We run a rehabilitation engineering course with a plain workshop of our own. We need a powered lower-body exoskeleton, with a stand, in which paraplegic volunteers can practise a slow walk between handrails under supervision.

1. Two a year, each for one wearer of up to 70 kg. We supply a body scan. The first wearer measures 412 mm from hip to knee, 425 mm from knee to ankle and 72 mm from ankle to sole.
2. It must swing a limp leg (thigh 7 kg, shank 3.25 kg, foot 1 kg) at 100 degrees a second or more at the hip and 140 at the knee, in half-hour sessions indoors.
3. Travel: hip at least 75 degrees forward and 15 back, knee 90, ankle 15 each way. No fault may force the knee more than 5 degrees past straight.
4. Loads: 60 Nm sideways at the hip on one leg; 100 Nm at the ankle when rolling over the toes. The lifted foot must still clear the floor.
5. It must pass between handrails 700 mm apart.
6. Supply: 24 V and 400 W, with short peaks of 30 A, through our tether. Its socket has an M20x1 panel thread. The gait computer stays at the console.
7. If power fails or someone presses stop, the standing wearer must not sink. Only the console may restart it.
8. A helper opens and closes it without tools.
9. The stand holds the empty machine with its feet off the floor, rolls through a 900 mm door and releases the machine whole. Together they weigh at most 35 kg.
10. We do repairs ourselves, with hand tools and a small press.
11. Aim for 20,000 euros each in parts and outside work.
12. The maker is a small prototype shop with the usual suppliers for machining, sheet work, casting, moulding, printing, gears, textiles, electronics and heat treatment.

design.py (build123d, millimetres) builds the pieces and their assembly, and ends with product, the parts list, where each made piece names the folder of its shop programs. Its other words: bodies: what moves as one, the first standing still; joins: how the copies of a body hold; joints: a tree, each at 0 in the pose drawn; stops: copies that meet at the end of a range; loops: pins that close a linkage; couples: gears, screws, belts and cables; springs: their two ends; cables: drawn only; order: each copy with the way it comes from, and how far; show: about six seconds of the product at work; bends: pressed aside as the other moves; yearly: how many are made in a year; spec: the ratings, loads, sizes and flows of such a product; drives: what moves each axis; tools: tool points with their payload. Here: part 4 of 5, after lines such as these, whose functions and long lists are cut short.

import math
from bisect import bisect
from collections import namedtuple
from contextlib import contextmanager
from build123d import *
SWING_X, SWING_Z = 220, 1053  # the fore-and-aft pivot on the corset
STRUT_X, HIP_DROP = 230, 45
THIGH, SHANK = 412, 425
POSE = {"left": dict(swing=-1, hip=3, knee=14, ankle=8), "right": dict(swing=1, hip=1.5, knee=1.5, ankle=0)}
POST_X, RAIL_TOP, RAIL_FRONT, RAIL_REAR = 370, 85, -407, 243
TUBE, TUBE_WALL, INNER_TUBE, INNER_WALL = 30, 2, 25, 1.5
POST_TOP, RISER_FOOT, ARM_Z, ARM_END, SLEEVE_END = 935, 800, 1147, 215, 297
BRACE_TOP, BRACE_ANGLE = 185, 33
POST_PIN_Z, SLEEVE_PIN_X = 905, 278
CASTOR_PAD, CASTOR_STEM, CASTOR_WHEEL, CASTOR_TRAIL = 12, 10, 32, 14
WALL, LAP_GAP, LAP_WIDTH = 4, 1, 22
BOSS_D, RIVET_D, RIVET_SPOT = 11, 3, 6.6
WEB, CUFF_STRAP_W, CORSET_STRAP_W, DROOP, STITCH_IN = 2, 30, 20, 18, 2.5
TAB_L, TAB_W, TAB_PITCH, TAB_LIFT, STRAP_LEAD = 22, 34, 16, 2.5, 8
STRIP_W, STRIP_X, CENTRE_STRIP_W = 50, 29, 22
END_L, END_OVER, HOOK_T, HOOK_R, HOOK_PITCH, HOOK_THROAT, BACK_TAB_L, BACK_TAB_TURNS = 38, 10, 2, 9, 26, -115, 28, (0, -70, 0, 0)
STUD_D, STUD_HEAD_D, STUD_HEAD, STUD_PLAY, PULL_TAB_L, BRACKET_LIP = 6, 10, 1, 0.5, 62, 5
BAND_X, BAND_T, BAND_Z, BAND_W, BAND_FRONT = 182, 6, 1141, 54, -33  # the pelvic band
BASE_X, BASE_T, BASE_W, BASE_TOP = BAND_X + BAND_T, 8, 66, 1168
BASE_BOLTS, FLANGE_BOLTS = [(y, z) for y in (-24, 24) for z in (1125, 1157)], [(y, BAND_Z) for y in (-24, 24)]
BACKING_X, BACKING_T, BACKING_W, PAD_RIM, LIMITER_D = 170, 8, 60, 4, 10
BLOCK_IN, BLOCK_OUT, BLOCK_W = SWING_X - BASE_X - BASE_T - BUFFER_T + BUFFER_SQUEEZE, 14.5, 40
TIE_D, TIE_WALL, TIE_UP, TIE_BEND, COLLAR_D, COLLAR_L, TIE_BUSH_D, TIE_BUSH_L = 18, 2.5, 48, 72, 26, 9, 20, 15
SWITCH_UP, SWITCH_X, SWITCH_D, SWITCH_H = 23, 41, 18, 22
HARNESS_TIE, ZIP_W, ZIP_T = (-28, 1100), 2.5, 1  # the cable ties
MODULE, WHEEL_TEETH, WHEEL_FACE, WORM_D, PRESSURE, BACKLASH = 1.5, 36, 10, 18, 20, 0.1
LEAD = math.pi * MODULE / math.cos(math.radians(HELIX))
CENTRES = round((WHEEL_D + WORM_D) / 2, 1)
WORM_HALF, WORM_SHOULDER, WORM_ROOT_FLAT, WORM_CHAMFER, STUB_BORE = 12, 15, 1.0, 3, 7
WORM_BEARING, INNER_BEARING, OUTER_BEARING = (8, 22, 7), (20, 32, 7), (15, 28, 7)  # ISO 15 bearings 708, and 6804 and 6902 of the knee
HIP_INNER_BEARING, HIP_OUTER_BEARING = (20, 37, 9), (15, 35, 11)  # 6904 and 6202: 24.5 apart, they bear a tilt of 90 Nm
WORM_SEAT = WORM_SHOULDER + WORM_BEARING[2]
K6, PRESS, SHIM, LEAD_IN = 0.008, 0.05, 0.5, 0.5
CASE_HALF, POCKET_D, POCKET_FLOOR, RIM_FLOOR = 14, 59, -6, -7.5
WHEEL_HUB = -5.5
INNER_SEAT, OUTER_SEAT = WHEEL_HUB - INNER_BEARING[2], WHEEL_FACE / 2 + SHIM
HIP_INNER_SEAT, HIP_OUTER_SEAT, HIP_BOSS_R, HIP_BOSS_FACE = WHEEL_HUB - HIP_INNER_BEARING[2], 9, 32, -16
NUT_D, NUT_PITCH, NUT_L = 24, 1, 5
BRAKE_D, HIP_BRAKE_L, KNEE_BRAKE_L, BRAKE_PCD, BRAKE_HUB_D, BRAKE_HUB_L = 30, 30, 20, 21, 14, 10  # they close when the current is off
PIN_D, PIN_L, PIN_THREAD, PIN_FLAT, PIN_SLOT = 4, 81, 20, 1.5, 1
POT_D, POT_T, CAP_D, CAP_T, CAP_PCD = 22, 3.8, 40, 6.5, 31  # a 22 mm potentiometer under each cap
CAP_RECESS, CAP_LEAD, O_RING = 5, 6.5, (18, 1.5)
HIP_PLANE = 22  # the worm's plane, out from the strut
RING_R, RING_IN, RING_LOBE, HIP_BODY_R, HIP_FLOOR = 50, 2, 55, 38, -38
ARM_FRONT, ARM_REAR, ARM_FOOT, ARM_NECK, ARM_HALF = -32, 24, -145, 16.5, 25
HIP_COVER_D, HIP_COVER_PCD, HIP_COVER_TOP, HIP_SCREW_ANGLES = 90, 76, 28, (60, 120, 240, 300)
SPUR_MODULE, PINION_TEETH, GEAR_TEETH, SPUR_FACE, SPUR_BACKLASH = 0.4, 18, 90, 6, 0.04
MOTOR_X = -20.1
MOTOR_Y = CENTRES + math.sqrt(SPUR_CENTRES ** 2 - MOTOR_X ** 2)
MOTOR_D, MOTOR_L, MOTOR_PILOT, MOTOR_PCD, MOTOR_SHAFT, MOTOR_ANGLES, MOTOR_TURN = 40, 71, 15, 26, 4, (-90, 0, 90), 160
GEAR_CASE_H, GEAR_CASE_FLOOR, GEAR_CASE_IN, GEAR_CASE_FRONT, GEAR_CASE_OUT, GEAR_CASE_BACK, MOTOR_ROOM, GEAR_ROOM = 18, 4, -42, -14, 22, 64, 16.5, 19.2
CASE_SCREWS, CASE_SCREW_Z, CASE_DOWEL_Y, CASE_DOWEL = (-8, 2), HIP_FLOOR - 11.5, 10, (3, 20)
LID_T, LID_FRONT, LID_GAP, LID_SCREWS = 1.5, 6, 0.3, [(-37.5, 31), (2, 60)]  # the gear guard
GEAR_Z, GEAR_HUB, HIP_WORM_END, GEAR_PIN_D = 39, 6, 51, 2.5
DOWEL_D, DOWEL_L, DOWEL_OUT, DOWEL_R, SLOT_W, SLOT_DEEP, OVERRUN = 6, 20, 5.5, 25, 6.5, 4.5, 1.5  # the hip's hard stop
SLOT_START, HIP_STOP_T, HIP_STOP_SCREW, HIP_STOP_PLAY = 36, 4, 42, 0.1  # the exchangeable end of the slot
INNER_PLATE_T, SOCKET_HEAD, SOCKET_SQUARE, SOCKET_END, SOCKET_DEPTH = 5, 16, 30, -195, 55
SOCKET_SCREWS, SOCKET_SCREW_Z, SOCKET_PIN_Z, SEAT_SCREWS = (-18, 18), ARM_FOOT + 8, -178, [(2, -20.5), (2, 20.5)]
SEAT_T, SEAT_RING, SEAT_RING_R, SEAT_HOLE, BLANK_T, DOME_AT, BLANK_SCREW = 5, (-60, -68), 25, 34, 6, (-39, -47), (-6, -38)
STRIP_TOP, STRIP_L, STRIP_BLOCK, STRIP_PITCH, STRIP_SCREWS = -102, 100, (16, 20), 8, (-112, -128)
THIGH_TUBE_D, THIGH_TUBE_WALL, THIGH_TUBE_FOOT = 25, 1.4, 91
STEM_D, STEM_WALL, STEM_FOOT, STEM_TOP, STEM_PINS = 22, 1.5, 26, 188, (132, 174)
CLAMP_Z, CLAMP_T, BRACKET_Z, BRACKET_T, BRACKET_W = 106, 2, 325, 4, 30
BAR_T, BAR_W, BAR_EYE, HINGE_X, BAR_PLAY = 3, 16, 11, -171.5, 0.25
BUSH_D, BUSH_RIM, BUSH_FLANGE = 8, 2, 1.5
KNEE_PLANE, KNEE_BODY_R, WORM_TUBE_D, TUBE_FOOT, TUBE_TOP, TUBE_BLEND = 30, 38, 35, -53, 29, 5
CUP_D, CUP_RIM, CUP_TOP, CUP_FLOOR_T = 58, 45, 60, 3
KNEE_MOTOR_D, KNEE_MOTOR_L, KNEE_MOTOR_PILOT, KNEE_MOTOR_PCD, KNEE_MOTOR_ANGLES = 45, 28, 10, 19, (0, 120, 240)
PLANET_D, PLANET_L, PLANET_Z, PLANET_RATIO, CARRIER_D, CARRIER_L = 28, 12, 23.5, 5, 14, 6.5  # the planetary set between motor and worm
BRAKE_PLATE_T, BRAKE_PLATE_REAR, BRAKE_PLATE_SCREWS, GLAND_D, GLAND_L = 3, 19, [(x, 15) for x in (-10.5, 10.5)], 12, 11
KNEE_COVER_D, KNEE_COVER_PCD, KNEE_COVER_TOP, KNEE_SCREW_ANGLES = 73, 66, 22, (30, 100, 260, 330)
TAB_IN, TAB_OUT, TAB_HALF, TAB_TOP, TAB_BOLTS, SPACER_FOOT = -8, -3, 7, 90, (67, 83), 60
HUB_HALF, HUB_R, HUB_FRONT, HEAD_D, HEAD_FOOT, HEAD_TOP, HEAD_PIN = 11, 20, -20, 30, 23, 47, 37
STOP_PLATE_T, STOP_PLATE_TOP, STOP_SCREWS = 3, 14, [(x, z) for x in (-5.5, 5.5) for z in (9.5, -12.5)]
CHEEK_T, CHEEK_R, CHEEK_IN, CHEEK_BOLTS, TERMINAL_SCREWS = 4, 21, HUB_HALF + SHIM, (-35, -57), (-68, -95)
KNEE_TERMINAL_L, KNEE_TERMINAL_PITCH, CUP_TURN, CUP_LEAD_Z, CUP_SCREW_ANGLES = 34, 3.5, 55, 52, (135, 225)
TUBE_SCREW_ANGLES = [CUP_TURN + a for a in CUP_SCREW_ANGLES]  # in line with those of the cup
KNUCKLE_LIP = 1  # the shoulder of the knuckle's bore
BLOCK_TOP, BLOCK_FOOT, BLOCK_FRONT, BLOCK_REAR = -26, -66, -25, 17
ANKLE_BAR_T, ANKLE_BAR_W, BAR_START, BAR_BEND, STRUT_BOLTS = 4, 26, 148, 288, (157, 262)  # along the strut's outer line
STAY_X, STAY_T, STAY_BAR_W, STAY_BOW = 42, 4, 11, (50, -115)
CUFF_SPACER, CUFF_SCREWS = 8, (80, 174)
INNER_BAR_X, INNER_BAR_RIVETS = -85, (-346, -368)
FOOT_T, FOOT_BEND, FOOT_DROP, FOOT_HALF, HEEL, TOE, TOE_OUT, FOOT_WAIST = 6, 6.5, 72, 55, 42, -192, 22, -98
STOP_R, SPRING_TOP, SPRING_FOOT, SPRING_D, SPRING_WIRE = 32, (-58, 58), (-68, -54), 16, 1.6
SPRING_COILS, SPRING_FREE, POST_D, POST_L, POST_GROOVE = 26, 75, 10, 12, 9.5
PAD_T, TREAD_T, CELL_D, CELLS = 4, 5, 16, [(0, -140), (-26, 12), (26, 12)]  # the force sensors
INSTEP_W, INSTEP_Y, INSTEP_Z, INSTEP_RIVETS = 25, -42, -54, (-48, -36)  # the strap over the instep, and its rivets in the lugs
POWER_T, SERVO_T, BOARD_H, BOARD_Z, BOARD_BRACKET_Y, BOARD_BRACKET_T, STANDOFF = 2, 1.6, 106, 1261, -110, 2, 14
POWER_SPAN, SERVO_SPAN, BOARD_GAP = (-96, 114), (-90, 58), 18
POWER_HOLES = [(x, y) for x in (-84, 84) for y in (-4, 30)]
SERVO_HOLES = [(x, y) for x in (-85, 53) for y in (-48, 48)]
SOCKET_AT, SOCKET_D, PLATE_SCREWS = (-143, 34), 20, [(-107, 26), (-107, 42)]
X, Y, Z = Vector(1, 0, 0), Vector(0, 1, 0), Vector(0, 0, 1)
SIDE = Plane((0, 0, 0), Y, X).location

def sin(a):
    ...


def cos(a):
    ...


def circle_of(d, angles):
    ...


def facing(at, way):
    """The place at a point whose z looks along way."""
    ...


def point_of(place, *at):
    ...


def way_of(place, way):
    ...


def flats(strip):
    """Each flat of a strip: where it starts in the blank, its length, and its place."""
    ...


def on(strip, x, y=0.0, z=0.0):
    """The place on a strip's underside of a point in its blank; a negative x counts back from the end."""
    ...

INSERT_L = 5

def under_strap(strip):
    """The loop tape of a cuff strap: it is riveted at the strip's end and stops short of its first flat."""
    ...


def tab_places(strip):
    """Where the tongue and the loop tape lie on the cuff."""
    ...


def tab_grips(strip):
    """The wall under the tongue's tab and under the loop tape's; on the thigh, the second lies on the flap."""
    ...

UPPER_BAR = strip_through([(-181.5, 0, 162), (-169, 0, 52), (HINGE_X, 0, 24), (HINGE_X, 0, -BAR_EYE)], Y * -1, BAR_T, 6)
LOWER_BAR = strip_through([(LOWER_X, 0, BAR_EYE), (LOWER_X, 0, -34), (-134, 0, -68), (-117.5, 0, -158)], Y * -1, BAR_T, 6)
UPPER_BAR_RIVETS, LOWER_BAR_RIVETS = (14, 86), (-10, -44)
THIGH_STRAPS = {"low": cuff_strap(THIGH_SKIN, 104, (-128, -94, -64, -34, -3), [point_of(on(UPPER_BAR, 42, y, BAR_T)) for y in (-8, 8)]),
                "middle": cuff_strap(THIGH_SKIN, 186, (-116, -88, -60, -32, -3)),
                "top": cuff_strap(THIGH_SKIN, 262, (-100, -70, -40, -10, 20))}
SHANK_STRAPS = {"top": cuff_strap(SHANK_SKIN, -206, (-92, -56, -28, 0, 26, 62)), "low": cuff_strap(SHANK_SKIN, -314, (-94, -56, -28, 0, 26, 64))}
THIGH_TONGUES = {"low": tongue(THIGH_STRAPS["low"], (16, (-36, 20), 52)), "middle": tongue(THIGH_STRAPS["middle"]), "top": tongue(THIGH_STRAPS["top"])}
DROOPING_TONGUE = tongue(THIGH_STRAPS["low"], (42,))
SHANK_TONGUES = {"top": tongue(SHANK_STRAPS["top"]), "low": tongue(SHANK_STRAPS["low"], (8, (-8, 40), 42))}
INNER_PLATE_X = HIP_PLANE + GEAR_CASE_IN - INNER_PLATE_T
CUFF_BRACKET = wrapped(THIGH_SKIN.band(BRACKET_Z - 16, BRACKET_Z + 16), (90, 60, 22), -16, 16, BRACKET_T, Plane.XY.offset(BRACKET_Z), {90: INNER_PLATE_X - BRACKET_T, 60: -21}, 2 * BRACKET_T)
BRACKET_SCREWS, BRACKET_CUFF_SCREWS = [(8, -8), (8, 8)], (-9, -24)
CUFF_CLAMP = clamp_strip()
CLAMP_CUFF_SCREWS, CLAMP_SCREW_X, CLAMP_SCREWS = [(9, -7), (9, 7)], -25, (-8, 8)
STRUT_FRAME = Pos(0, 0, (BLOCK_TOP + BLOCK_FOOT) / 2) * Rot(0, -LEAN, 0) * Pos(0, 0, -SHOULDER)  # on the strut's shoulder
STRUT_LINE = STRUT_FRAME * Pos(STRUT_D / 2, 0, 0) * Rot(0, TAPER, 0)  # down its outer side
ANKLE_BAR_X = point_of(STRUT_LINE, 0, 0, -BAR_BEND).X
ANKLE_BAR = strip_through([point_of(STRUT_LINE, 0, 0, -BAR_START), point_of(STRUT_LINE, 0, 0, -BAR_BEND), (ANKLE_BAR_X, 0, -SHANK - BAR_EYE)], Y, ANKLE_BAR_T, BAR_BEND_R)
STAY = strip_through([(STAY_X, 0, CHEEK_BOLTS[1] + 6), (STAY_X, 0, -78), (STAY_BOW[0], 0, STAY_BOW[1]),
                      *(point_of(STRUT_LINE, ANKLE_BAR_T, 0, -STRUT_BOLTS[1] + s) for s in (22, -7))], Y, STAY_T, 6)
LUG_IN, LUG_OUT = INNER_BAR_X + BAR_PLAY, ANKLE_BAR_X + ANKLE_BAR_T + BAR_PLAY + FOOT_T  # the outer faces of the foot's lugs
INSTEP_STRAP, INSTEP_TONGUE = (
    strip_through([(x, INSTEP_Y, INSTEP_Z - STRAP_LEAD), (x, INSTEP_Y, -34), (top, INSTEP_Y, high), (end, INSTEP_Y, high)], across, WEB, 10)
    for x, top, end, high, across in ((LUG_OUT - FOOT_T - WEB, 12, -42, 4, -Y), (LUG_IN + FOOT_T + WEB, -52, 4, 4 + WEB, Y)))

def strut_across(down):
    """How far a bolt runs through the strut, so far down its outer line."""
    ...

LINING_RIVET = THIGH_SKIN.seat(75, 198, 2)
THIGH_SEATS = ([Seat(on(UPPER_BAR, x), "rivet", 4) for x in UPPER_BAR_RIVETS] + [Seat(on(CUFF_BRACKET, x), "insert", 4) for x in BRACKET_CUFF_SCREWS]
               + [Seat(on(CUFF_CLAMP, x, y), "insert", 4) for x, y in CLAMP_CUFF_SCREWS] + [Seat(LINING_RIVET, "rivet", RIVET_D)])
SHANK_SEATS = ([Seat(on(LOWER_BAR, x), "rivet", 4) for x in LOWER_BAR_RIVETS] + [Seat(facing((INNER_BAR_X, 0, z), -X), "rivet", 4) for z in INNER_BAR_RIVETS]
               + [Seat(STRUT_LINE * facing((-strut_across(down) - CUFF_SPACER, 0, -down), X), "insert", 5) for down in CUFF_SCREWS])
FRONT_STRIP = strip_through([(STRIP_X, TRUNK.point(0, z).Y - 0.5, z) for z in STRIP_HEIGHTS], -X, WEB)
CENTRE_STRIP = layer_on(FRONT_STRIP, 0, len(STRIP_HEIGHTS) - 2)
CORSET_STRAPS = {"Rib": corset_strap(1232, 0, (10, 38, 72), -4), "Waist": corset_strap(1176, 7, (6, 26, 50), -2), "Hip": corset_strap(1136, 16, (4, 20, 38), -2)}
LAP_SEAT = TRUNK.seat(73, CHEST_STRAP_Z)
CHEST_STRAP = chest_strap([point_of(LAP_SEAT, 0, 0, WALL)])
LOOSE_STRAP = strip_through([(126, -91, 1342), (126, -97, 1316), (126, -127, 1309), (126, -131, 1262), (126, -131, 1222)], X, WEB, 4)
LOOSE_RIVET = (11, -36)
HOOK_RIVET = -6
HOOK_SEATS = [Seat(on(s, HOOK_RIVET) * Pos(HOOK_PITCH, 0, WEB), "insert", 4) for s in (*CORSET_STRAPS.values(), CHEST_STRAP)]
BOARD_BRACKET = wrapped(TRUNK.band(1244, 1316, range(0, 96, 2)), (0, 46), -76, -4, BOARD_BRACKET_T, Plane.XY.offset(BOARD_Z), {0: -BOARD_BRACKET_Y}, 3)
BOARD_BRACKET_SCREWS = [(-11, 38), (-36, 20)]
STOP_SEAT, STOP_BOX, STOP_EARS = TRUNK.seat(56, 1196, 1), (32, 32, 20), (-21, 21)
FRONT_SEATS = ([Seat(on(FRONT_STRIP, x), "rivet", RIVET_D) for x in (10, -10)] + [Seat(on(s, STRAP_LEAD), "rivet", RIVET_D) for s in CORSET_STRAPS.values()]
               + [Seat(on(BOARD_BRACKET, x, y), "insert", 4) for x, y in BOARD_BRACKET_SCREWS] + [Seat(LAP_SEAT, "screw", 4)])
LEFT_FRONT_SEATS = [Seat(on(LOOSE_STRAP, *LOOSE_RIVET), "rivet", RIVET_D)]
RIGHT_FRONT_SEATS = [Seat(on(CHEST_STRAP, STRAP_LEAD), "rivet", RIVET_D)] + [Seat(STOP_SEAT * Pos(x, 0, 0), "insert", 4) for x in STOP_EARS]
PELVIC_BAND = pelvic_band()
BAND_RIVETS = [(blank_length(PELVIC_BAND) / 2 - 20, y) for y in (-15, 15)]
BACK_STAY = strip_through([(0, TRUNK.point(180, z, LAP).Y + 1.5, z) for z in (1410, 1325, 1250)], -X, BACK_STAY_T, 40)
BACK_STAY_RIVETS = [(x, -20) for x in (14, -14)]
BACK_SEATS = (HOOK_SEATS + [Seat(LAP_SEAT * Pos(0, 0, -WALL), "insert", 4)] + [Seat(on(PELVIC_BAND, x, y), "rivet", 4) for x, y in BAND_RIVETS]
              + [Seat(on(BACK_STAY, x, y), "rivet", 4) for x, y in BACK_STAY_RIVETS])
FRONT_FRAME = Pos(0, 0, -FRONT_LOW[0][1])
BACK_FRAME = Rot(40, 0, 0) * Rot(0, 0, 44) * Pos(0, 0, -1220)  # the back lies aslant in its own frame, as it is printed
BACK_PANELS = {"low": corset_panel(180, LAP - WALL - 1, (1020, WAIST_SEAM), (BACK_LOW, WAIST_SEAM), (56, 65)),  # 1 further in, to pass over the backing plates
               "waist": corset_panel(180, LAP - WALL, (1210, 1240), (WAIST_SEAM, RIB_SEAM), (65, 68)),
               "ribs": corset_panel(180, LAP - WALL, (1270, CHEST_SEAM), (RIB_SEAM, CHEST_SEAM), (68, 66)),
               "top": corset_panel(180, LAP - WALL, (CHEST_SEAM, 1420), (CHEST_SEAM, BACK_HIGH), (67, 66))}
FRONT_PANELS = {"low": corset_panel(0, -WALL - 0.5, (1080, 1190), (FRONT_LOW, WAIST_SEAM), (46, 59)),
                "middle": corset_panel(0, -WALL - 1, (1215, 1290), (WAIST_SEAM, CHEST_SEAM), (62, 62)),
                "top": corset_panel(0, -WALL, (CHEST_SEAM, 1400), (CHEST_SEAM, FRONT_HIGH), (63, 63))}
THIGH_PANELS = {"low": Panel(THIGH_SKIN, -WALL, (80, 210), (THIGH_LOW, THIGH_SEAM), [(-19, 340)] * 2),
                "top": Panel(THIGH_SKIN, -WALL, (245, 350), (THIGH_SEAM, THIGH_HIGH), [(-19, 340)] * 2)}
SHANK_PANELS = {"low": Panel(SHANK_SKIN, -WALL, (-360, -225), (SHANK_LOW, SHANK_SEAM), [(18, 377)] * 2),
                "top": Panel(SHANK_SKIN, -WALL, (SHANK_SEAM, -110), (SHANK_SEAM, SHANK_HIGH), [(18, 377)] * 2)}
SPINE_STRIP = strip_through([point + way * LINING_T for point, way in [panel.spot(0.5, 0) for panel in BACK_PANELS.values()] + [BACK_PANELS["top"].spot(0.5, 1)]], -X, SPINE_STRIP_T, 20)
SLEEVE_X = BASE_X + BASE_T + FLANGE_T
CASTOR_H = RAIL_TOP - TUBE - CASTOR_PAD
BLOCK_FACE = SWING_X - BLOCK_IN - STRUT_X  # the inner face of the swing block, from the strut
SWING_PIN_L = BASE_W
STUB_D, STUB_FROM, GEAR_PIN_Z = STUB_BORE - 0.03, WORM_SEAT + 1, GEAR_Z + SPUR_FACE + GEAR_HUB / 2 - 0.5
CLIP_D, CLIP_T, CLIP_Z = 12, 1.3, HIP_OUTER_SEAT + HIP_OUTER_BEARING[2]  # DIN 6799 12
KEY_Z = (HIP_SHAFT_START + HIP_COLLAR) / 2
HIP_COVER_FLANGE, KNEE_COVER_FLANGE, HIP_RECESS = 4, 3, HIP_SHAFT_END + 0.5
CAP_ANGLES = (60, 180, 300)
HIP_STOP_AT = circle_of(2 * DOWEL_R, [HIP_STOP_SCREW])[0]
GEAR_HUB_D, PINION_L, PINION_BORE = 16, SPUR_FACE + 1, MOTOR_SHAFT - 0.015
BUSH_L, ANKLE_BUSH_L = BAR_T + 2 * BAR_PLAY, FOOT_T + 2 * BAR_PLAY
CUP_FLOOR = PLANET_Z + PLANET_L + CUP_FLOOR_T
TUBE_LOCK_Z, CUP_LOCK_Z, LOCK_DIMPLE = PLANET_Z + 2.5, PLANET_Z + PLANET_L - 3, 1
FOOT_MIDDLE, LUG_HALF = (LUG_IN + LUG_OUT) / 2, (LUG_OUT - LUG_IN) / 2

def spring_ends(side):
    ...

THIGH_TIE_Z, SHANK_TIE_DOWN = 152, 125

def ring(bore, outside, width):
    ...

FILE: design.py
def clip_body():
    with BuildPart() as clip:
        add(ring(CLIP_D, 23, CLIP_T))
        with Locations((0, 0, 0)):
            Box(23, 10.4, CLIP_T, align=(Align.MIN, Align.CENTER, Align.MIN), mode=Mode.SUBTRACT)
    return clip.part


# ================================================================ where each copy lies, in the order of fitting
PLACES, BODIES, STANDARD, JOINS, ORDER, MARKS = {}, {"frame": []}, {}, [], [], {}
BENCH = [ORDER]  # the list of steps that is being added to comes last
Link = namedtuple("Link", "body frame")
FRAME = Link("frame", Location())
AXLE = Plane((0, 0, 0), Z, X).location  # along a joint's axis, X up
OVER = Rot(180, 0, 0)
CAP, BUTTON, SUNK, GRUB = "ISO4762", "ISO7380", "ISO10642", "ISO4026"
PLAIN, THIN, LOCK = "ISO4032", "ISO4035", "ISO7040"
CALLED = {CAP: "Cap screw", BUTTON: "Button screw", SUNK: "Countersunk screw", GRUB: "Set screw", PLAIN: "Nut", THIN: "Thin nut", LOCK: "Lock nut"}
SHIM_RING, THICK_SHIM_RING = "precision shim ring 15x19x0.5", "precision shim ring 15x19x1.5"
BEARINGS = {"6804": INNER_BEARING, "6902": OUTER_BEARING, "6904": HIP_INNER_BEARING, "6202": HIP_OUTER_BEARING}


def shifted(link, place, body=None):
    return Link(body or link.body, link.frame * place)


def listed(vector):
    return [round(v, 4) for v in vector]


def copies(name, piece):
    return [place * piece for place in PLACES[name]]


class Side:
    """Lays the copies of one side. Places and ways are given as on the left; on the right they are mirrored."""

    def __init__(self, hand):
        self.hand, self.sign = hand, 1 if hand == "left" else -1
        pose = POSE[hand]
        self.swing = Link(f"{hand} hip block", Pos(SWING_X, 0, SWING_Z) * Rot(0, -pose["swing"], 0))
        self.hip = shifted(self.swing, Pos(STRUT_X - SWING_X, 0, -HIP_DROP))
        self.thigh = shifted(self.hip, Rot(-pose["hip"], 0, 0), f"{hand} thigh")
        self.knee = shifted(self.thigh, Pos(0, 0, -THIGH))
        self.shank = shifted(self.knee, Rot(pose["knee"], 0, 0), f"{hand} shank")
        self.ankle = shifted(self.shank, Pos(0, 0, -SHANK))
        self.foot = shifted(self.ankle, Rot(-pose["ankle"], 0, 0), f"{hand} foot")

    def mirrored(self, v):
        return Vector(self.sign * v.X, v.Y, v.Z)

    def at(self, link, *point):
        return self.mirrored(point_of(link.frame, *point))

    def along(self, link, way):
        return self.mirrored(way_of(link.frame, Vector(way)))

    def lay(self, name, link, place=Location(), flip="x", t=0):
        """flip: the piece's own axis across which it is its own mirror image; t: its thickness, if that axis is z."""
        link = shifted(link, place)
        x, z = self.along(link, X), self.along(link, Z)
        if self.sign > 0:
            return self.lay_at(name, link.body, link.frame)
        return self.lay_at(name, link.body, Plane(self.at(link, 0, 0, t), -x if flip == "x" else x, -z if flip == "z" else z).location)

    @staticmethod
    def lay_at(name, body, place):
        PLACES.setdefault(name, []).append(place)
        BODIES.setdefault(body, []).append(f"{name}-{len(PLACES[name])}")
        return BODIES[body][-1]

    def step(self, what, link, *moves, **more):
        """The moves lead from the place outward."""
        ways = [self.along(link, move) for move in moves]
        way = {"path": [listed(w) for w in ways]} if len(ways) > 1 else {"from": listed(ways[0].normalized()), "travel": round(ways[0].length, 1)} if ways else {}
        BENCH[-1].append({"put": what if isinstance(what, list) else [what], **way, **more})

    def put(self, name, link, place, *moves, flip="x", t=0, mark=None, **joins):
        """The moves are along the piece's own axes; each join names its kind and the other copy or copies."""
        copy = self.lay(name, link, place, flip, t)
        self.step(copy, shifted(link, place), *moves)
        JOINS.extend([copy, other, kind] for kind, others in joins.items() for other in (others if isinstance(others, list) else [others]))
        MARKS[self.hand, mark or name] = copy
        return copy

    def handed(self, name, link, place, *moves, **joins):
        return self.put(f"{name} {self.hand}", link, place, *moves, mark=name, **joins)

    @contextmanager
    def aside(self, name):
        """What is put meanwhile is built on the bench, as a group."""
        BENCH.append([])
        yield
        ORDER.append({"group": f"{self.hand} {name}", "steps": BENCH.pop()})

    def bring(self, name, link, *moves):
        self.step(f"@{self.hand} {name}", link, *moves)

    def standard(self, name, size, link, place, *moves, **more):
        STANDARD[name] = size
        return self.put(name, link, place, *moves, **more)

    def screw(self, kind, m, length, link, place, **more):
        """Every screw without a lock nut goes in with thread-locker, but for those that hold the machine in its stand."""
        return self.standard(f"{CALLED[kind]} M{m}x{length}", f"{kind} M{m}x{length}", link, place, Z * (length + 2), **more)

    def nut(self, kind, m, link, place, travel=12):
        return self.standard(f"{CALLED[kind]} M{m}", f"{kind} M{m}", link, place, Z * travel)

    def bolt(self, kind, m, length, link, place, grip, nut=LOCK):
        copy = self.screw(kind, m, length, link, place)
        self.nut(nut, m, link, place * Pos(0, 0, -grip) * OVER, length - grip + 1)
        return copy

    def rivet(self, d, grip, link, place):
        return self.standard(f"Rivet {d}x{grip:g}", f"RIVET {d}x{grip:g}", link, place, Z * (grip + 4))

    def inserts(self, shell, link, seats):
        for place, kind, m, _ in seats:
            if kind == "insert":
                self.standard(f"Insert M{m}", f"INSERT M{m}x{INSERT_L}", link, place, Z * (INSERT_L + 2), press=shell)

    def bearing(self, size, inner, outer, place, travel):
        rings = [self.lay(f"Bearing {size} {ring}", Link(body, outer.frame), place) for ring, body in (("inner ring", inner.body), ("outer ring", outer.body))]
        self.step(rings, shifted(outer, place), Z * travel)

    def unit(self, parts, link, *moves):
        """The parts of a bought unit, (name, link, place), go in together."""
        laid = [self.lay(name, on_link, place, "y") for name, on_link, place in parts]
        MARKS.update({(self.hand, name): copy for (name, *_), copy in zip(parts, laid)})
        self.step(laid, link, *moves)
        return laid


LEFT, RIGHT = SIDES = Side("left"), Side("right")

def fit_stand():
    z = RAIL_TOP - TUBE / 2
    cross = [LEFT.lay("Cross rail", FRAME, facing((x, y, z), X * -x)) for x, y in ((POST_X, RAIL_REAR - TUBE / 2), (-POST_X, RAIL_FRONT + TUBE / 2))]
    LEFT.step(cross[0], FRAME)
    for s in SIDES:
        rail = s.put("Side rail", FRAME, facing((POST_X, RAIL_FRONT + TUBE / 2, z), Y), -X * 40, flip="y", weld=cross)
        if s is LEFT:
            s.step(cross[1], FRAME, -X * 40)
        post = s.put("Post", FRAME, Pos(POST_X, 0, RAIL_TOP), Z * 40, weld=rail)
        for way in (1, -1):
            place = Plane((POST_X, way * TUBE / 2, BRACE_TOP - TUBE / 2 / cos(BRACE_ANGLE)), (0, way * sin(BRACE_ANGLE), cos(BRACE_ANGLE)), (0, way * cos(BRACE_ANGLE), -sin(BRACE_ANGLE)))
            s.put("Brace", FRAME, place.location, X * 40, flip="y", weld=[rail, post])
        for y in (RAIL_FRONT + 20, RAIL_REAR - 20):
            under = shifted(FRAME, Pos(POST_X, y, CASTOR_H))
            s.put("Castor pad", under, Location(), -Z * 20, weld=rail)
            s.unit([("Castor fork", under, Location() if s is LEFT else Rot(0, 0, 180)), ("Castor wheel", under, Pos(0, CASTOR_TRAIL, CASTOR_WHEEL / 2 - CASTOR_H) * AXLE)], under, -Z * 12)
        with s.aside("gallows"):
            riser = s.put("Riser", FRAME, Pos(POST_X, 0, RISER_FOOT), flip="y")
            s.put("Stand arm", FRAME, Pos(ARM_END, 0, ARM_Z) * AXLE, -Z * 30, flip="y", weld=riser)
        s.bring("gallows", FRAME, Z * (POST_TOP - RISER_FOOT + 10))
        s.bolt(BUTTON, 6, 40, FRAME, facing((POST_X, -TUBE / 2, POST_PIN_Z), -Y), TUBE)
        with s.aside("sleeve"):
            sleeve = s.put("Arm sleeve", FRAME, Pos(SLEEVE_X, 0, ARM_Z) * AXLE, flip="y")
            s.put("Arm flange", FRAME, Pos(BASE_X + BASE_T, 0, BAND_Z) * SIDE, -Z * 20, weld=sleeve)
        s.bring("sleeve", FRAME, -X * (SLEEVE_END - ARM_END + 10))
        s.bolt(BUTTON, 6, 40, FRAME, facing((SLEEVE_PIN_X, -TUBE / 2, ARM_Z), -Y), TUBE)


def fit_corset_back():
    with LEFT.aside("corset back"):
        shells = [s.put(f"Corset back {s.hand}", FRAME, BACK_FRAME.inverse(), *[way_of(BACK_FRAME, X * 40)] * (s is RIGHT)) for s in SIDES]
        for s, shell in zip(SIDES, shells):
            s.inserts(shell, FRAME, BACK_SEATS)
        for name, strip, rivets in (("Pelvic band", PELVIC_BAND, BAND_RIVETS), ("Back stay", BACK_STAY, BACK_STAY_RIVETS)):
            LEFT.put(name, FRAME, strip.place, way_of(strip.place.inverse(), Y * 200))
            for s in SIDES:
                for x, y in rivets:
                    s.rivet(4, strip.t + WALL, FRAME, on(strip, x, y, strip.t))
        for s in SIDES:
            for y, z in BASE_BOLTS + FLANGE_BOLTS:
                s.put("Limiter", FRAME, facing((BACKING_X + BACKING_T, y, z), X), -Z * 30)
            s.put("Backing plate", FRAME, Pos(BACKING_X, 0, BAND_Z) * SIDE, -Z * 30)
            base = s.put("Hip base", FRAME, Pos(BASE_X, 0, SWING_Z) * SIDE, Z * 30)
            s.put("Swing buffer", FRAME, Pos(BASE_X + BASE_T, 0, SWING_Z) * SIDE, Z * 45, glue=base)
            for y, z in BASE_BOLTS:
                s.screw(SUNK, 6, 25, FRAME, facing((BASE_X + BASE_T, y, z), X))
        panels = [LEFT.put(f"Back lining {key}", FRAME, Location(), -Y * 250, glue=shells) for key in BACK_PANELS]
        LEFT.put("Spine strip", FRAME, SPINE_STRIP.place, Z * 30, glue=panels)
    LEFT.bring("corset back", FRAME, -Y * 300)
    for s in SIDES:
        for y, z in FLANGE_BOLTS:
            s.screw(CAP, 6, 30, FRAME, facing((SLEEVE_X, y, z), X))


def fit_corset_strap(s, name, strip):
    strap_copy = s.put(f"{name} strap", FRAME, strip.place, Z * 30, flip="y")
    if s is RIGHT and name != "Rib":
        fit_chest_tab(s, on(strip, STRAP_LEAD), strap_copy)
    else:
        s.rivet(RIVET_D, WEB + WALL, FRAME, on(strip, STRAP_LEAD, 0, WEB))
    fit_hook(s, on(strip, HOOK_RIVET, 0, WEB), strap_copy)


def fit_hook(s, place, strap_copy, layers=2):
    s.put("Strap hook", FRAME, place, Z * 20, flip="z", t=HOOK_T)
    s.put("Strap end", FRAME, place * Pos(0, 0, HOOK_T), Z * 20, flip="y", sew=strap_copy)
    s.rivet(RIVET_D, layers * WEB + HOOK_T, FRAME, place * Pos(0, 0, HOOK_T + WEB))


def fit_chest_tab(s, place, strap_copy):
    s.put("Chest tab", FRAME, place * Pos(0, 0, WEB), Z * 20, flip="y", sew=strap_copy)
    s.rivet(RIVET_D, 2 * WEB + WALL, FRAME, place * Pos(0, 0, 2 * WEB))


BOARDS = shifted(FRAME, Plane((0, BOARD_BRACKET_Y, BOARD_Z), X, -Y).location)  # z from the brackets' back toward the front
SERVO_LIFT = STANDOFF + POWER_T + BOARD_GAP


def fit_socket():
    plate = shifted(BOARDS, Pos(0, 0, BOARD_BRACKET_T))
    with LEFT.aside("socket"):
        LEFT.put("Socket plate", plate, Location())
        LEFT.put("Tether socket", plate, Pos(*SOCKET_AT), Z * 20)
        LEFT.put("Tether socket nut", plate, Pos(*SOCKET_AT) * OVER, Z * 10)
    LEFT.bring("socket", plate, Z * 20)
    for x, y in PLATE_SCREWS:
        LEFT.rivet(RIVET_D, 2 * BOARD_BRACKET_T, plate, Pos(x, y, BOARD_BRACKET_T))


def fit_corset_front():
    with LEFT.aside("corset front"):
        strips = []
        for s, seats in zip(SIDES, (LEFT_FRONT_SEATS, RIGHT_FRONT_SEATS)):
            shell = s.put(f"Corset front {s.hand}", FRAME, FRONT_FRAME.inverse(), *[X * 40] * (s is RIGHT))
            s.inserts(shell, FRAME, FRONT_SEATS + seats)
            strips.append(s.put("Front strip", FRAME, FRONT_STRIP.place, Z * 30, flip="y"))
            for x in (10, -10):
                s.rivet(RIVET_D, WEB + WALL, FRAME, on(FRONT_STRIP, x, 0, WEB))
            for name, strip in CORSET_STRAPS.items():
                fit_corset_strap(s, name, strip)
        LEFT.put("Centre strip", FRAME, Pos(-STRIP_X, 0, 0) * CENTRE_STRIP.place, Z * 30, sew=strips)
        LEFT.rivet(RIVET_D, WEB, FRAME, Pos(-STRIP_X, 0, 0) * on(CENTRE_STRIP, -10, 0, WEB))
        fit_corset_strap(RIGHT, "Chest", CHEST_STRAP)
        RIGHT.unit([("Stop box", FRAME, STOP_SEAT), ("Stop button", FRAME, STOP_SEAT * Pos(0, 0, STOP_BOX[2]))], shifted(FRAME, STOP_SEAT), Z * 30)
        for x in STOP_EARS:
            RIGHT.screw(BUTTON, 4, 8, FRAME, STOP_SEAT * Pos(x, 0, 3))
        for s in SIDES:
            with s.aside("board bracket"):
                bracket = s.handed("Board bracket", FRAME, BOARD_BRACKET.place)
                for x, y in POWER_HOLES[2:]:
                    s.standard("Standoff", f"STANDOFF M3x{STANDOFF}", BOARDS, Pos(x, y, 0), -Z * (STANDOFF + 2), press=bracket)
                if s is RIGHT:
                    fit_socket()
            s.bring("board bracket", FRAME, -Y * 40)
            for x, y in BOARD_BRACKET_SCREWS:
                s.screw(BUTTON, 4, 6, FRAME, on(BOARD_BRACKET, x, y, BOARD_BRACKET_T))
        LEFT.put("Power board", BOARDS, Pos(0, 0, STANDOFF), Z * 30)
        for x, y in POWER_HOLES:
            LEFT.screw(BUTTON, 3, 8, BOARDS, Pos(x, y, STANDOFF + POWER_T))
        for x, y in SERVO_HOLES:
            LEFT.put("Board spacer", BOARDS, Pos(x, y, STANDOFF + POWER_T), Z * 20)
        LEFT.put("Servo board", BOARDS, Pos(0, 0, SERVO_LIFT), Z * 30)
        for x, y in SERVO_HOLES:
            LEFT.bolt(BUTTON, 3, 25, BOARDS, Pos(x, y, SERVO_LIFT + SERVO_T), SERVO_T + BOARD_GAP + POWER_T, PLAIN)
        with LEFT.aside("loose strap"):
            loose = LEFT.put("Loose strap", FRAME, LOOSE_STRAP.place)
            LEFT.put("Pull tab", FRAME, on(LOOSE_STRAP, HOOK_RIVET, 0, -WEB), -Z * 10)
            fit_hook(LEFT, on(LOOSE_STRAP, HOOK_RIVET, 0, WEB), loose, 3)
        LEFT.bring("loose strap", FRAME, -Y * 50)
        fit_chest_tab(LEFT, on(LOOSE_STRAP, *LOOSE_RIVET) * Rot(0, 0, 90), loose)
        for key in FRONT_PANELS:
            LEFT.put(f"Front lining {key}", FRAME, Location(), Y * 200, glue=[MARKS[s.hand, f"Corset front {s.hand}"] for s in SIDES])
    LEFT.bring("corset front", FRAME, -Y * 150)
    for s in SIDES:
        s.put("Lap stud", FRAME, LAP_SEAT * Pos(0, 0, -WALL), Z * 10)
        s.screw(BUTTON, 4, 10, FRAME, LAP_SEAT * Pos(0, 0, STUD_PLAY + STUD_HEAD))
        for seat, turn in zip(HOOK_SEATS, BACK_TAB_TURNS):
            s.put("Hook stud", FRAME, seat.place, Z * 10)
            head = seat.place * Pos(0, 0, HOOK_T + STUD_PLAY + STUD_HEAD)
            s.put("Back tab", FRAME, head * Rot(0, 0, turn), Z * 10, flip="y")
            s.screw(BUTTON, 4, 10, FRAME, head * Pos(0, 0, WEB))


def worm_place(s, bore, wheel):
    """The worm in its bore, spun so that its groove takes the nearest tooth of the wheel."""
    centre, axis, hub, tooth = s.at(bore), s.along(bore, Z), s.at(wheel), s.along(wheel, X)
    reach, pitch = (centre - hub).normalized(), 360 / WHEEL_TEETH
    past = (math.degrees(math.atan2(tooth.dot(axis), tooth.dot(reach))) + pitch / 2) % pitch - pitch / 2
    return Plane(centre, -reach, axis).location * Rot(0, 0, -WHEEL_TEETH * past)


def pinion_place(s, motor, gear):
    """The pinion on the motor's shaft, spun so that a gap takes the nearest tooth of the gear."""
    up, tooth, reach = s.along(motor, Z), way_of(gear, X), s.at(motor) - gear.position
    reach -= up * reach.dot(up)
    past = math.degrees(math.atan2(reach.cross(tooth).dot(up), reach.dot(tooth)))
    return Plane(s.at(motor, 0, 0, GEAR_CASE_H - 1 - PINION_L), -reach, up).location * Rot(0, 0, (180 - past * GEAR_TEETH) / PINION_TEETH)


def fit_worm_drive(s, joint, case, axle, bore):
    """From the inner bearing to the outer one. case: the housing's link; axle: that of the shaft and wheel."""
    worm_link, (inner, outer, seat) = Link(f"{s.hand} {joint} worm", bore.frame), ("6904", "6202", HIP_OUTER_SEAT) if joint == "hip" else ("6804", "6902", OUTER_SEAT)
    s.bearing(inner, axle, case, Pos(0, 0, WHEEL_HUB - BEARINGS[inner][2]), 45)
    s.bearing("708", worm_link, bore, Pos(0, 0, -WORM_SEAT), 80)
    s.put("Worm wheel", axle, Location(), Z * 35, flip="y", mark=f"{joint} wheel")
    place = MARKS[s.hand, f"{joint} worm place"] = worm_place(s, bore, axle)
    MARKS[s.hand, f"{joint} worm"] = copy = s.lay_at(f"{joint.title()} worm", worm_link.body, place)
    s.step(copy, bore, Z * (62 if joint == "hip" else 84), lead=round(LEAD, 4), at=listed(s.at(bore)))
    s.bearing("708", worm_link, bore, Pos(0, 0, WORM_SHOULDER), 42)
    s.put("Worm nut", bore, Pos(0, 0, WORM_SEAT), Z * 34)
    if joint == "hip":
        s.put("Worm nut", bore, Pos(0, 0, WORM_SEAT + NUT_L), Z * 34)
        s.put("Wheel spacer", axle, Pos(0, 0, WHEEL_FACE / 2), Z * 20)
    else:
        s.bring("seal nut", bore, Z * 34)
        s.standard("Shim", SHIM_RING, axle, Pos(0, 0, WHEEL_FACE / 2), Z * 20)
    s.bearing(outer, axle, case, Pos(0, 0, seat), 20)
    return Link(worm_link.body, place)


def fit_sensor(s, joint, turning, fixed, face, cover_top):
    """The pin and the rotor turn with the cover; the potentiometer is clamped to the face at x by its cap."""
    start = Pos(face - POT_T + 0.5, 0, 0) * AXLE
    s.put("Sensor pin", turning, start, -Z * (PIN_L + 2), flip="y", mark=f"{joint} pin")
    s.nut(THIN, PIN_D, turning, Pos(cover_top, 0, 0) * AXLE)
    s.unit([("Potentiometer", fixed, Pos(face - POT_T, 0, 0) * AXLE), ("Potentiometer rotor", turning, start)], fixed, -X * 10)
    cap = shifted(fixed, Plane((face, 0, 0), Z, -X).location)
    s.standard("O-ring", "ORING {}x{}".format(*O_RING), cap, Pos(0, 0, (POT_T + CAP_RECESS) / 2), Z * 10)
    s.put("Sensor cap", cap, Location(), Z * 15, flip="y")
    for x, y in circle_of(CAP_PCD, CAP_ANGLES):
        s.screw(SUNK, 3, 10, cap, Pos(x, y, CAP_T))


def fit_hip(s):
    plane = Pos(HIP_PLANE, 0, 0)
    case, axle, under = shifted(s.thigh, plane * SIDE), shifted(s.hip, plane * AXLE), shifted(s.thigh, plane * Pos(0, 0, HIP_FLOOR))
    bore = shifted(s.thigh, plane * Pos(0, CENTRES, 0) * OVER)
    with s.aside("hip shaft"):
        shaft = s.put("Hip shaft", axle, Location(), flip="y")
        s.standard("Key", "DIN 6885 A parallel key 6x6x18", s.hip, Pos(HIP_PLANE + KEY_Z, 0, INNER_BEARING[0] / 2 - 3.5), Z * 10)
    motor = shifted(under, Pos(MOTOR_X, MOTOR_Y, -GEAR_CASE_H) * Rot(0, 0, MOTOR_TURN))
    rotor = Link(f"{s.hand} hip rotor", motor.frame)
    with s.aside("hip motor"):
        _, motor_shaft = s.unit([("Hip motor", motor, Location()), ("Hip motor shaft", rotor, Location())], motor)
        pinion = MARKS[s.hand, "Hip pinion"] = s.lay_at("Hip pinion", rotor.body, pinion_place(s, motor, worm_place(s, bore, axle)))
        s.step(pinion, motor, Z * 12)
        JOINS.append([pinion, motor_shaft, "press"])
        s.handed("Gear case", under, Location(), Z * 25)
        for x, y in circle_of(MOTOR_PCD, MOTOR_ANGLES):
            s.screw(CAP, 3, 8, motor, Pos(x, y, GEAR_CASE_FLOOR))
    with s.aside("hip housing"):
        housing = s.handed("Hip housing", case, Location())
        stop = Pos(0, 0, HIP_BOSS_FACE + SLOT_DEEP - HIP_STOP_T)
        s.put("Hip stop", case, stop, -Z * 10, flip="z", t=HIP_STOP_T)
        s.screw(BUTTON, 3, 8, case, stop * Pos(*HIP_STOP_AT) * OVER)
    with s.aside("hip"):
        block = s.put("Swing block", s.swing, Location(), flip="y")
        for way in (Y, -Y):
            s.put("Swing bush", s.swing, facing(way * BLOCK_W / 2, way), Z * 20, press=block)
            s.put("Tie bush", s.swing, facing(way * (BLOCK_W / 2 - TIE_BUSH_L) + Z * TIE_UP, way), Z * 20, press=block)
        s.put("Stop dowel", s.swing, facing((BLOCK_OUT + DOWEL_OUT - DOWEL_L, 0, DOWEL_R - HIP_DROP), X), Z * DOWEL_L, press=block)
        s.bring("hip shaft", s.hip, X * 40)
        JOINS.append([shaft, block, "press"])
        s.put("Switch spacer", s.swing, facing((BLOCK_OUT, 0, SWITCH_UP), X), Z * 10)
        s.put("Zero switch", s.swing, Pos(SWITCH_X, 0, SWITCH_UP), X * 10, flip="y")
        s.screw(CAP, 5, 40, s.swing, facing((SWITCH_X + 3, 0, SWITCH_UP), X))
        s.bring("hip housing", case, Z * 45)
        worm_link = fit_worm_drive(s, "hip", case, axle, bore)
        s.standard("Shaft clip", f"DIN6799 {CLIP_D}", axle, Pos(0, 0, CLIP_Z), -X * 16, Z * 15, flip="y")
        s.put("Hip cover", case, Location(), Z * 24)
        for x, y in circle_of(HIP_COVER_PCD, HIP_SCREW_ANGLES):
            s.screw(SUNK, 3, 10, case, Pos(x, y, CASE_HALF + HIP_COVER_FLANGE))
        fit_sensor(s, "hip", s.thigh, s.hip, BLOCK_FACE, HIP_PLANE + HIP_COVER_TOP)
        gear = MARKS[s.hand, "Hip gear"] = s.lay_at("Hip gear", worm_link.body, worm_link.frame * Pos(0, 0, GEAR_Z))
        s.step(gear, s.thigh, -Z * (HIP_WORM_END - GEAR_Z + 0.5), Y * 40)
        rear = X * math.copysign(1, way_of(worm_link.frame, X).Y)
        LEFT.put("Spring pin", worm_link, facing(Z * GEAR_PIN_Z - rear * GEAR_HUB_D / 2, rear), Z * (GEAR_HUB_D + 1), press=[gear, MARKS[s.hand, "hip worm"]])
        s.bring("hip motor", s.thigh, -Z * 15, Y * 70)
        for x in CASE_SCREWS:
            s.screw(CAP, 4, 20, case, Pos(x, CASE_SCREW_Z, CASE_HALF))
        s.put("Case dowel", case, Pos(CASE_DOWEL_Y, CASE_SCREW_Z, CASE_HALF - CASE_DOWEL[1]), Z * (CASE_DOWEL[1] + 2), press=housing)
        s.put("Gear guard", under, Location(), Y * 50, flip="z", t=LID_T)
        for x, y in LID_SCREWS:
            s.screw(BUTTON, 3, 6, under, Pos(x, y, LID_T))
        socket = shifted(s.thigh, Pos(0, 0, ARM_FOOT))
        s.put("Strut socket", socket, Location(), -Z * 30, flip="y")
        for x in SOCKET_SCREWS:
            s.screw(CAP, 5, 20, case, Pos(x, SOCKET_SCREW_Z, CASE_HALF))
        plate = shifted(s.thigh, Pos(INNER_PLATE_X, 0, 0) * SIDE)
        s.put("Inner plate", plate, Location(), -Z * 20, flip="z", t=INNER_PLATE_T)
        for m, x, y in [(4, x, CASE_SCREW_Z) for x in CASE_SCREWS] + [(5, x, SOCKET_SCREW_Z) for x in SOCKET_SCREWS]:
            s.screw(BUTTON, m, 12, plate, Pos(x, y, 0) * OVER)
        s.put("Cuff bracket", s.knee, CUFF_BRACKET.place, -Z * 20, flip="y")
        for x, y in BRACKET_SCREWS:
            s.screw(BUTTON, 4, 8, s.knee, on(CUFF_BRACKET, x, y) * OVER)
        s.put("Seat plate", socket, Pos(0, 0, -SEAT_T), -Z * 60, flip="z", t=SEAT_T)
        for x, y in SEAT_SCREWS:
            s.screw(BUTTON, 4, 12, socket, Pos(x, y, -SEAT_T) * OVER)
        s.put("Bearer plate", socket, Location(), -Y * 40, flip="z", t=BLANK_T)
        s.screw(CAP, 4, 10, socket, Pos(*BLANK_SCREW, BLANK_T))
        s.put("Dome", socket, Pos(*DOME_AT, BLANK_T), Z * 10)
        s.screw(CAP, 4, 16, socket, Pos(*DOME_AT, -SEAT_T) * OVER)
        s.put("Terminal strip", s.thigh, TERMINAL_STRIP, Z * 20)
        for z in STRIP_SCREWS:
            s.screw(CAP, 3, 20, s.thigh, TERMINAL_STRIP * Pos(0, z - STRIP_TOP + STRIP_L / 2, 14))


TERMINAL_STRIP = Plane((HIP_PLANE + (CASE_HALF + RING_IN) / 2, -ARM_HALF - 1, STRIP_TOP - STRIP_L / 2), X, -Y).location
KNEE_TERMINAL = Plane((-CHEEK_IN - CHEEK_T, 0, sum(TERMINAL_SCREWS) / 2), -Y, -X).location


def fit_cuff_straps(s, link, name, straps, tongues):
    """Each tape has its own tab, so that the cuff opens."""
    for key, strip in straps.items():
        out, hand = flats(strip)[2][2], f" {s.hand}" * (strip is THIGH_STRAPS["low"])
        tapes = [(f"{name} strap {key}", under_strap(strip).place), (f"{name} tongue {key}{hand}", tongues[key].place)] if key in tongues else []
        laid = [s.put(tape, link, place, way_of(place.inverse() * out, Z * 60), flip="y") for tape, place in tapes]
        JOINS.extend([[*laid, "sew"]] if laid else [])  # the two tapes hold by their hooks and loops
        for place, grip, sewn in zip(tab_places(strip), tab_grips(strip), [[copy] for copy in laid[::-1]] or [[]]):
            s.put("Cuff tab", link, place * Pos(0, 0, WEB * len(sewn)), Z * 10, sew=sewn)
            for y in (-TAB_PITCH / 2, TAB_PITCH / 2):
                s.rivet(RIVET_D, WEB * (1 + len(sewn)) + grip, link, place * Pos(0, y, WEB * (1 + len(sewn))))


def fit_pivot(s, link, place, grip, ankle=False):
    """A bush on the face of a bar, and its bolt."""
    name, high, m, length = ("Ankle bush", ANKLE_BUSH_L + BUSH_FLANGE, 6, 20) if ankle else ("Pivot bush", BUSH_L + BUSH_FLANGE, 5, 16)
    copy = s.put(name, link, place, Z * 8)
    s.bolt(BUTTON, m, length, link, place * Pos(0, 0, high), high + grip)
    return copy


def fit_foot(s):
    sole = shifted(s.foot, Pos(FOOT_MIDDLE, 0, -FOOT_DROP - FOOT_T))
    with s.aside("foot"):
        plate = s.handed("Foot plate", sole, Location())
        pad = s.handed("Sole pad", sole, Pos(0, 0, -PAD_T), -Z * 20, glue=plate)
        for x, y in CELLS:
            s.put("Force sensor", sole, Pos(x, y, -PAD_T), -Z * 20, glue=plate)
        s.handed("Tread", sole, Pos(0, 0, -PAD_T - TREAD_T), -Z * 20, glue=pad)
        post = facing((LUG_OUT, *SPRING_FOOT), X)
        s.put("Spring post", s.foot, post, Z * 10)
        s.bolt(CAP, 4, 25, s.foot, post * Pos(0, 0, POST_L), POST_L + FOOT_T, PLAIN)
        tapes = []
        for name, strip, x, way in (("Instep strap", INSTEP_STRAP, LUG_OUT, X), ("Instep tongue", INSTEP_TONGUE, LUG_IN, -X)):
            tapes.append(s.put(name, s.foot, strip.place, X * 80, flip="y", glue=plate))
            for y in INSTEP_RIVETS:
                s.rivet(RIVET_D, WEB + FOOT_T, s.foot, facing((x, y, INSTEP_Z), way))
        JOINS.append([*tapes, "sew"])  # they hold by their hooks and loops


def fit_knee_motor(s, worm_link):
    """The planetary set, the cup with its motor, and the brake. The flats of carrier, sun and hub lie as the worm's do."""
    tube_link = shifted(s.knee, Pos(KNEE_PLANE, -CENTRES, 0))
    up, rotor = worm_link.frame * OVER, f"{s.hand} knee rotor"
    foot = shifted(tube_link, Pos(0, 0, TUBE_FOOT))

    def lay(name, body, place):
        MARKS[s.hand, name] = s.lay_at(name, body, place)
        return MARKS[s.hand, name]

    def lock(z):
        for way in map(Vector, circle_of(2, TUBE_SCREW_ANGLES)):
            s.screw(GRUB, 3, 5, tube_link, facing(way * (PLANET_D / 2 - 0.02 - LOCK_DIMPLE + 5) + Z * z, way))
    s.step([s.lay("Planetary ring", tube_link, Pos(0, 0, PLANET_Z) * Rot(0, 0, CUP_TURN), "y"), lay("Planetary carrier", worm_link.body, up * Pos(0, 0, PLANET_Z)),
            lay("Planetary sun", rotor, up * Pos(0, 0, PLANET_Z + CARRIER_L + 0.2))], tube_link, Z * 15)
    lock(TUBE_LOCK_Z)
    cup = shifted(tube_link, Rot(0, 0, CUP_TURN))
    face = shifted(cup, Pos(0, 0, CUP_FLOOR))
    with s.aside("knee motor"):
        s.put("Motor cup", cup, Location(), flip="y")
        MARKS[s.hand, "Knee motor"] = s.lay("Knee motor", face, flip="y")
        s.step([MARKS[s.hand, "Knee motor"], lay("Knee motor shaft", rotor, up * Pos(0, 0, CUP_FLOOR))], face, Z * 32)
        for x, y in circle_of(KNEE_MOTOR_PCD, KNEE_MOTOR_ANGLES):
            s.screw(SUNK, 3, 6, face, Pos(x, y, -CUP_FLOOR_T) * OVER)
    s.bring("knee motor", tube_link, Z * 10, -Y * 50)
    lock(CUP_LOCK_Z)
    with s.aside("knee brake"):
        s.step([s.lay("Knee brake", foot), lay("Knee brake hub", worm_link.body, up * Pos(0, 0, TUBE_FOOT + KNEE_BRAKE_L - BRAKE_HUB_L))], foot)
        s.put("Brake plate", foot, Pos(0, 0, -BRAKE_PLATE_T), -Z * 15)
        for x, y in circle_of(BRAKE_PCD, (0, 180)):
            s.screw(BUTTON, 3, 6, foot, Pos(x, y, -BRAKE_PLATE_T) * OVER)
    s.bring("knee brake", foot, -Z * 25)
    for x, y in BRAKE_PLATE_SCREWS:
        s.screw(BUTTON, 3, 8, foot, Pos(x, y, -BRAKE_PLATE_T) * OVER)


def fit_knee(s):
    plane = Pos(KNEE_PLANE, 0, 0)
    case, axle, side = shifted(s.knee, plane * SIDE), shifted(s.shank, plane * SIDE), shifted(s.shank, SIDE)
    bore, knuckle = shifted(s.knee, plane * Pos(0, -CENTRES, 0) * OVER), shifted(s.knee, SIDE)
    shims = [("Shim", SHIM_RING, SHIM), ("Thick shim", THICK_SHIM_RING, SHIM + KNUCKLE_LIP)]
    mouth, (outer_shim, inner_shim) = Location() if s is LEFT else OVER, shims[::s.sign]  # both knuckles have their shoulder toward the wearer's right
    with s.aside("knuckle"):
        hub = s.put("Knuckle", knuckle, Location(), flip="z")
        s.bearing("6902", side, knuckle, mouth * Pos(0, 0, KNUCKLE_LIP - HUB_HALF), 25)
        s.put("Bearing spacer", knuckle, mouth * Pos(0, 0, KNUCKLE_LIP + OUTER_BEARING[2] - HUB_HALF), Z * 25, glue=hub)
        s.bearing("6902", side, knuckle, mouth * Pos(0, 0, HUB_HALF - OUTER_BEARING[2]), 15)
        front = shifted(s.knee, Plane((0, HUB_FRONT, 0), X, -Y).location)
        s.put("Stop plate", front, Location(), Z * 10)
        for x, y in STOP_SCREWS:
            s.screw(SUNK, 3, 6, front, Pos(x, y, STOP_PLATE_T))
        s.put("Knee stem", s.knee, Pos(0, 0, STEM_FOOT), Z * 30)
        s.bolt(BUTTON, 5, 40, s.knee, facing((0, -HEAD_D / 2, HEAD_PIN), -Y), HEAD_D)
    with s.aside("shank strut"):
        s.put("Shank block", s.shank, Pos(0, 0, (BLOCK_TOP + BLOCK_FOOT) / 2), flip="y")
        s.put("Shank strut", s.shank, STRUT_FRAME, -Z * 50, flip="y")
    with s.aside("seal nut"):
        place = Pos(0, 0, WORM_SEAT + NUT_L)
        s.put("Worm seal", bore, place, -Z * 10, press=s.put("Seal nut", bore, place))
    with s.aside("knee"):
        shaft = s.put("Knee shaft", axle, Location())
        s.put("Outer cheek", side, Pos(0, 0, CHEEK_IN), -Z * 40, press=shaft)
        s.standard(*outer_shim[:2], side, Pos(0, 0, CHEEK_IN - outer_shim[2]), -Z * 35)
        s.bring("knuckle", s.knee, -X * 35)
        s.standard(*inner_shim[:2], side, Pos(0, 0, -CHEEK_IN), -Z * 10)
        s.bring("shank strut", s.shank, -X * 30)
        s.put("Inner cheek", side, Pos(0, 0, -CHEEK_IN - CHEEK_T), -Z * 15)
        s.bolt(SUNK, 5, 40, side, Pos(0, CHEEK_BOLTS[0], CHEEK_IN + CHEEK_T), 2 * (CHEEK_IN + CHEEK_T))
        s.put("Tab spacer", s.knee, Pos(0, 0, SPACER_FOOT), X * 20, flip="y")
        s.handed("Knee housing", case, Location(), Z * 40)
        for z in TAB_BOLTS:
            s.bolt(CAP, 5, 45, case, Pos(0, z, TAB_OUT), KNEE_PLANE + TAB_OUT + STEM_D / 2)
        worm_link = fit_worm_drive(s, "knee", case, axle, bore)
        JOINS.extend([copy, shaft, "press"] for copy in BODIES[axle.body] if copy.startswith("Bearing"))  # the inner rings, on their k6 seats
        fit_knee_motor(s, worm_link)
        s.put("Knee cover", case, Location(), Z * 20, flip="y")
        for x, y in circle_of(KNEE_COVER_PCD, KNEE_SCREW_ANGLES):
            s.screw(SUNK, 3, 8, case, Pos(x, y, CASE_HALF + KNEE_COVER_FLANGE))
        fit_sensor(s, "knee", s.knee, s.shank, -CHEEK_IN - CHEEK_T, KNEE_PLANE + KNEE_COVER_TOP)
        s.put("Knee terminal", s.shank, KNEE_TERMINAL, Z * 10)
        for z in TERMINAL_SCREWS:
            s.screw(BUTTON, 3, 10, s.shank, KNEE_TERMINAL * Pos(0, z - KNEE_TERMINAL.position.Z, 6))
        s.screw(CAP, 5, 70, s.shank, facing((-CHEEK_IN - CHEEK_T, 0, CHEEK_BOLTS[1]), -X))

def fit_cuffs(s):
    with s.aside("thigh cuff"):
        s.inserts(s.handed("Thigh cuff", s.knee, Location()), s.knee, THIGH_SEATS)
        s.rivet(RIVET_D, WALL, s.knee, LINING_RIVET)
        s.put("Upper knee bar", s.knee, UPPER_BAR.place, Z * 20, flip="y")
        for x in UPPER_BAR_RIVETS:
            s.rivet(4, BAR_T + WALL, s.knee, on(UPPER_BAR, x, 0, BAR_T))
        fit_cuff_straps(s, s.knee, "Thigh", THIGH_STRAPS, THIGH_TONGUES | {"low": DROOPING_TONGUE} if s is LEFT else {key: THIGH_TONGUES[key] for key in ("low", "middle")})
        for key in THIGH_PANELS:
            s.handed(f"Thigh lining {key}", s.knee, Location(), Vector(-15, 30, 330), glue=MARKS[s.hand, "Thigh cuff"])
    with s.aside("shank cuff"):
        s.inserts(s.handed("Shank cuff", s.shank, Location()), s.shank, SHANK_SEATS)
        s.put("Lower knee bar", s.shank, LOWER_BAR.place, Z * 20, flip="y")
        for x in LOWER_BAR_RIVETS:
            s.rivet(4, BAR_T + WALL, s.shank, on(LOWER_BAR, x, 0, BAR_T))
        s.put("Inner ankle bar", s.ankle, Pos(INNER_BAR_X - BAR_T, 0, 0) * SIDE, -Z * 20)
        for z in INNER_BAR_RIVETS:
            s.rivet(4, BAR_T + WALL, s.shank, facing((INNER_BAR_X - BAR_T, 0, z), -X))
        fit_cuff_straps(s, s.shank, "Shank", SHANK_STRAPS, SHANK_TONGUES)
        for key in SHANK_PANELS:
            s.handed(f"Shank lining {key}", s.shank, Location(), Vector(-40, 0, 310), glue=MARKS[s.hand, "Shank cuff"])


def fit_leg(s):
    fit_hip(s)
    fit_knee(s)
    fit_cuffs(s)
    fit_foot(s)
    s.bring("hip", s.swing, X * 40, -Y * 150)
    ear = shifted(FRAME, facing((SWING_X, -SWING_PIN_L / 2, SWING_Z), -Y))
    s.put("Swing pin", ear, Location(), Z * (SWING_PIN_L + 15))
    s.nut(LOCK, 8, ear, Pos(0, 0, -SWING_PIN_L) * OVER, 15)
    with s.aside("thigh tube"):
        tube_copy = s.put("Thigh tube", s.knee, Pos(0, 0, THIGH_TUBE_FOOT))
        s.put("Cuff clamp", s.knee, CUFF_CLAMP.place, way_of(CUFF_CLAMP.place.inverse(), -Z * 35), flip="y", clamp=tube_copy)
        first, last = (flats(CUFF_CLAMP)[k][2] for k in (1, -1))
        for y in CLAMP_SCREWS:
            place = first * Pos(abs(CLAMP_SCREW_X - first.position.X), y, CLAMP_T)
            s.bolt(BUTTON, 4, 10, s.knee, place, abs(place.position.Y - last.position.Y) + CLAMP_T, PLAIN)
    s.bring("thigh tube", s.knee, -Z * (SOCKET_DEPTH + 10))
    s.bolt(BUTTON, 5, 40, s.thigh, facing((0, -SOCKET_SQUARE / 2, SOCKET_PIN_Z), -Y), SOCKET_SQUARE)
    s.bring("knee", s.knee, -Z * (STEM_TOP - THIGH_TUBE_FOOT + 5))
    for z, way in zip(STEM_PINS, (-Y, X)):
        s.bolt(BUTTON, 5, 35, s.knee, facing(way * THIGH_TUBE_D / 2 + Z * z, way), THIGH_TUBE_D)
    s.bring("thigh cuff", s.knee, Vector(-30, 40, -10))
    for strip, places in ((CUFF_BRACKET, [(x, 0) for x in BRACKET_CUFF_SCREWS]), (CUFF_CLAMP, CLAMP_CUFF_SCREWS)):
        for x, y in places:
            s.screw(BUTTON, 4, strip.t + 4, s.knee, on(strip, x, y, strip.t))
    line = shifted(s.shank, STRUT_LINE)
    s.handed("Ankle bar", s.shank, ANKLE_BAR.place, Z * 20)
    s.bolt(BUTTON, 5, 30, line, facing((ANKLE_BAR_T, 0, -STRUT_BOLTS[0]), X), ANKLE_BAR_T + strut_across(STRUT_BOLTS[0]))
    s.bring("shank cuff", s.shank, Y * 100)
    fit_pivot(s, s.knee, facing((HINGE_X, 0, 0), X), BAR_T)
    for down in CUFF_SCREWS:
        s.put("Cuff spacer", line, facing((-strut_across(down), 0, -down), -X), X * 20)
        s.screw(BUTTON, 5, 35, line, facing((ANKLE_BAR_T * (down > BAR_START), 0, -down), X))
    s.put("Stay spacer", s.shank, facing((CHEEK_IN + CHEEK_T, 0, CHEEK_BOLTS[1]), X), Z * 42)
    s.put("Stay", s.shank, STAY.place, Z * 20, flip="y")
    s.nut(LOCK, 5, s.shank, facing((STAY_X + STAY_T, 0, CHEEK_BOLTS[1]), X))
    s.bolt(BUTTON, 5, 30, line, facing((ANKLE_BAR_T + STAY_T, 0, -STRUT_BOLTS[1]), X), ANKLE_BAR_T + STAY_T + strut_across(STRUT_BOLTS[1]))
    s.bring("foot", s.ankle, -Z * 60)
    fit_pivot(s, s.ankle, facing((INNER_BAR_X, 0, 0), X), BAR_T, ankle=True)
    for z in (0, STOP_R):
        MARKS[s.hand, "Ankle stop"] = fit_pivot(s, s.ankle, facing((ANKLE_BAR_X + ANKLE_BAR_T, 0, z), X), ANKLE_BAR_T, ankle=True)
    post = facing((ANKLE_BAR_X + ANKLE_BAR_T, *SPRING_TOP), X)
    s.put("Spring post", s.ankle, post, Z * 10)
    s.screw(CAP, 4, 16, s.ankle, post * Pos(0, 0, POST_L))
    top, foot = spring_ends(s.hand)
    s.put(f"Toe spring {s.hand}", s.ankle, Plane(top + (foot - top).normalized() * (POST_D + 0.3) / 2, z_dir=foot - top).location, way_of(Plane((0, 0, 0), z_dir=foot - top).location.inverse(), X * 20), mark="Toe spring")


HARNESS_TIE_PLACE = Pos(BASE_X + BASE_T / 2, 0, HARNESS_TIE[1]) * Rot(0, 0, -90)
THIGH_TIE_PLACE = Pos(0, 0, THIGH_TIE_Z) * Rot(0, 0, 20)
SHANK_TIE_PLACE = STRUT_FRAME * Pos(0, 0, -SHANK_TIE_DOWN) * Rot(0, 0, 90)
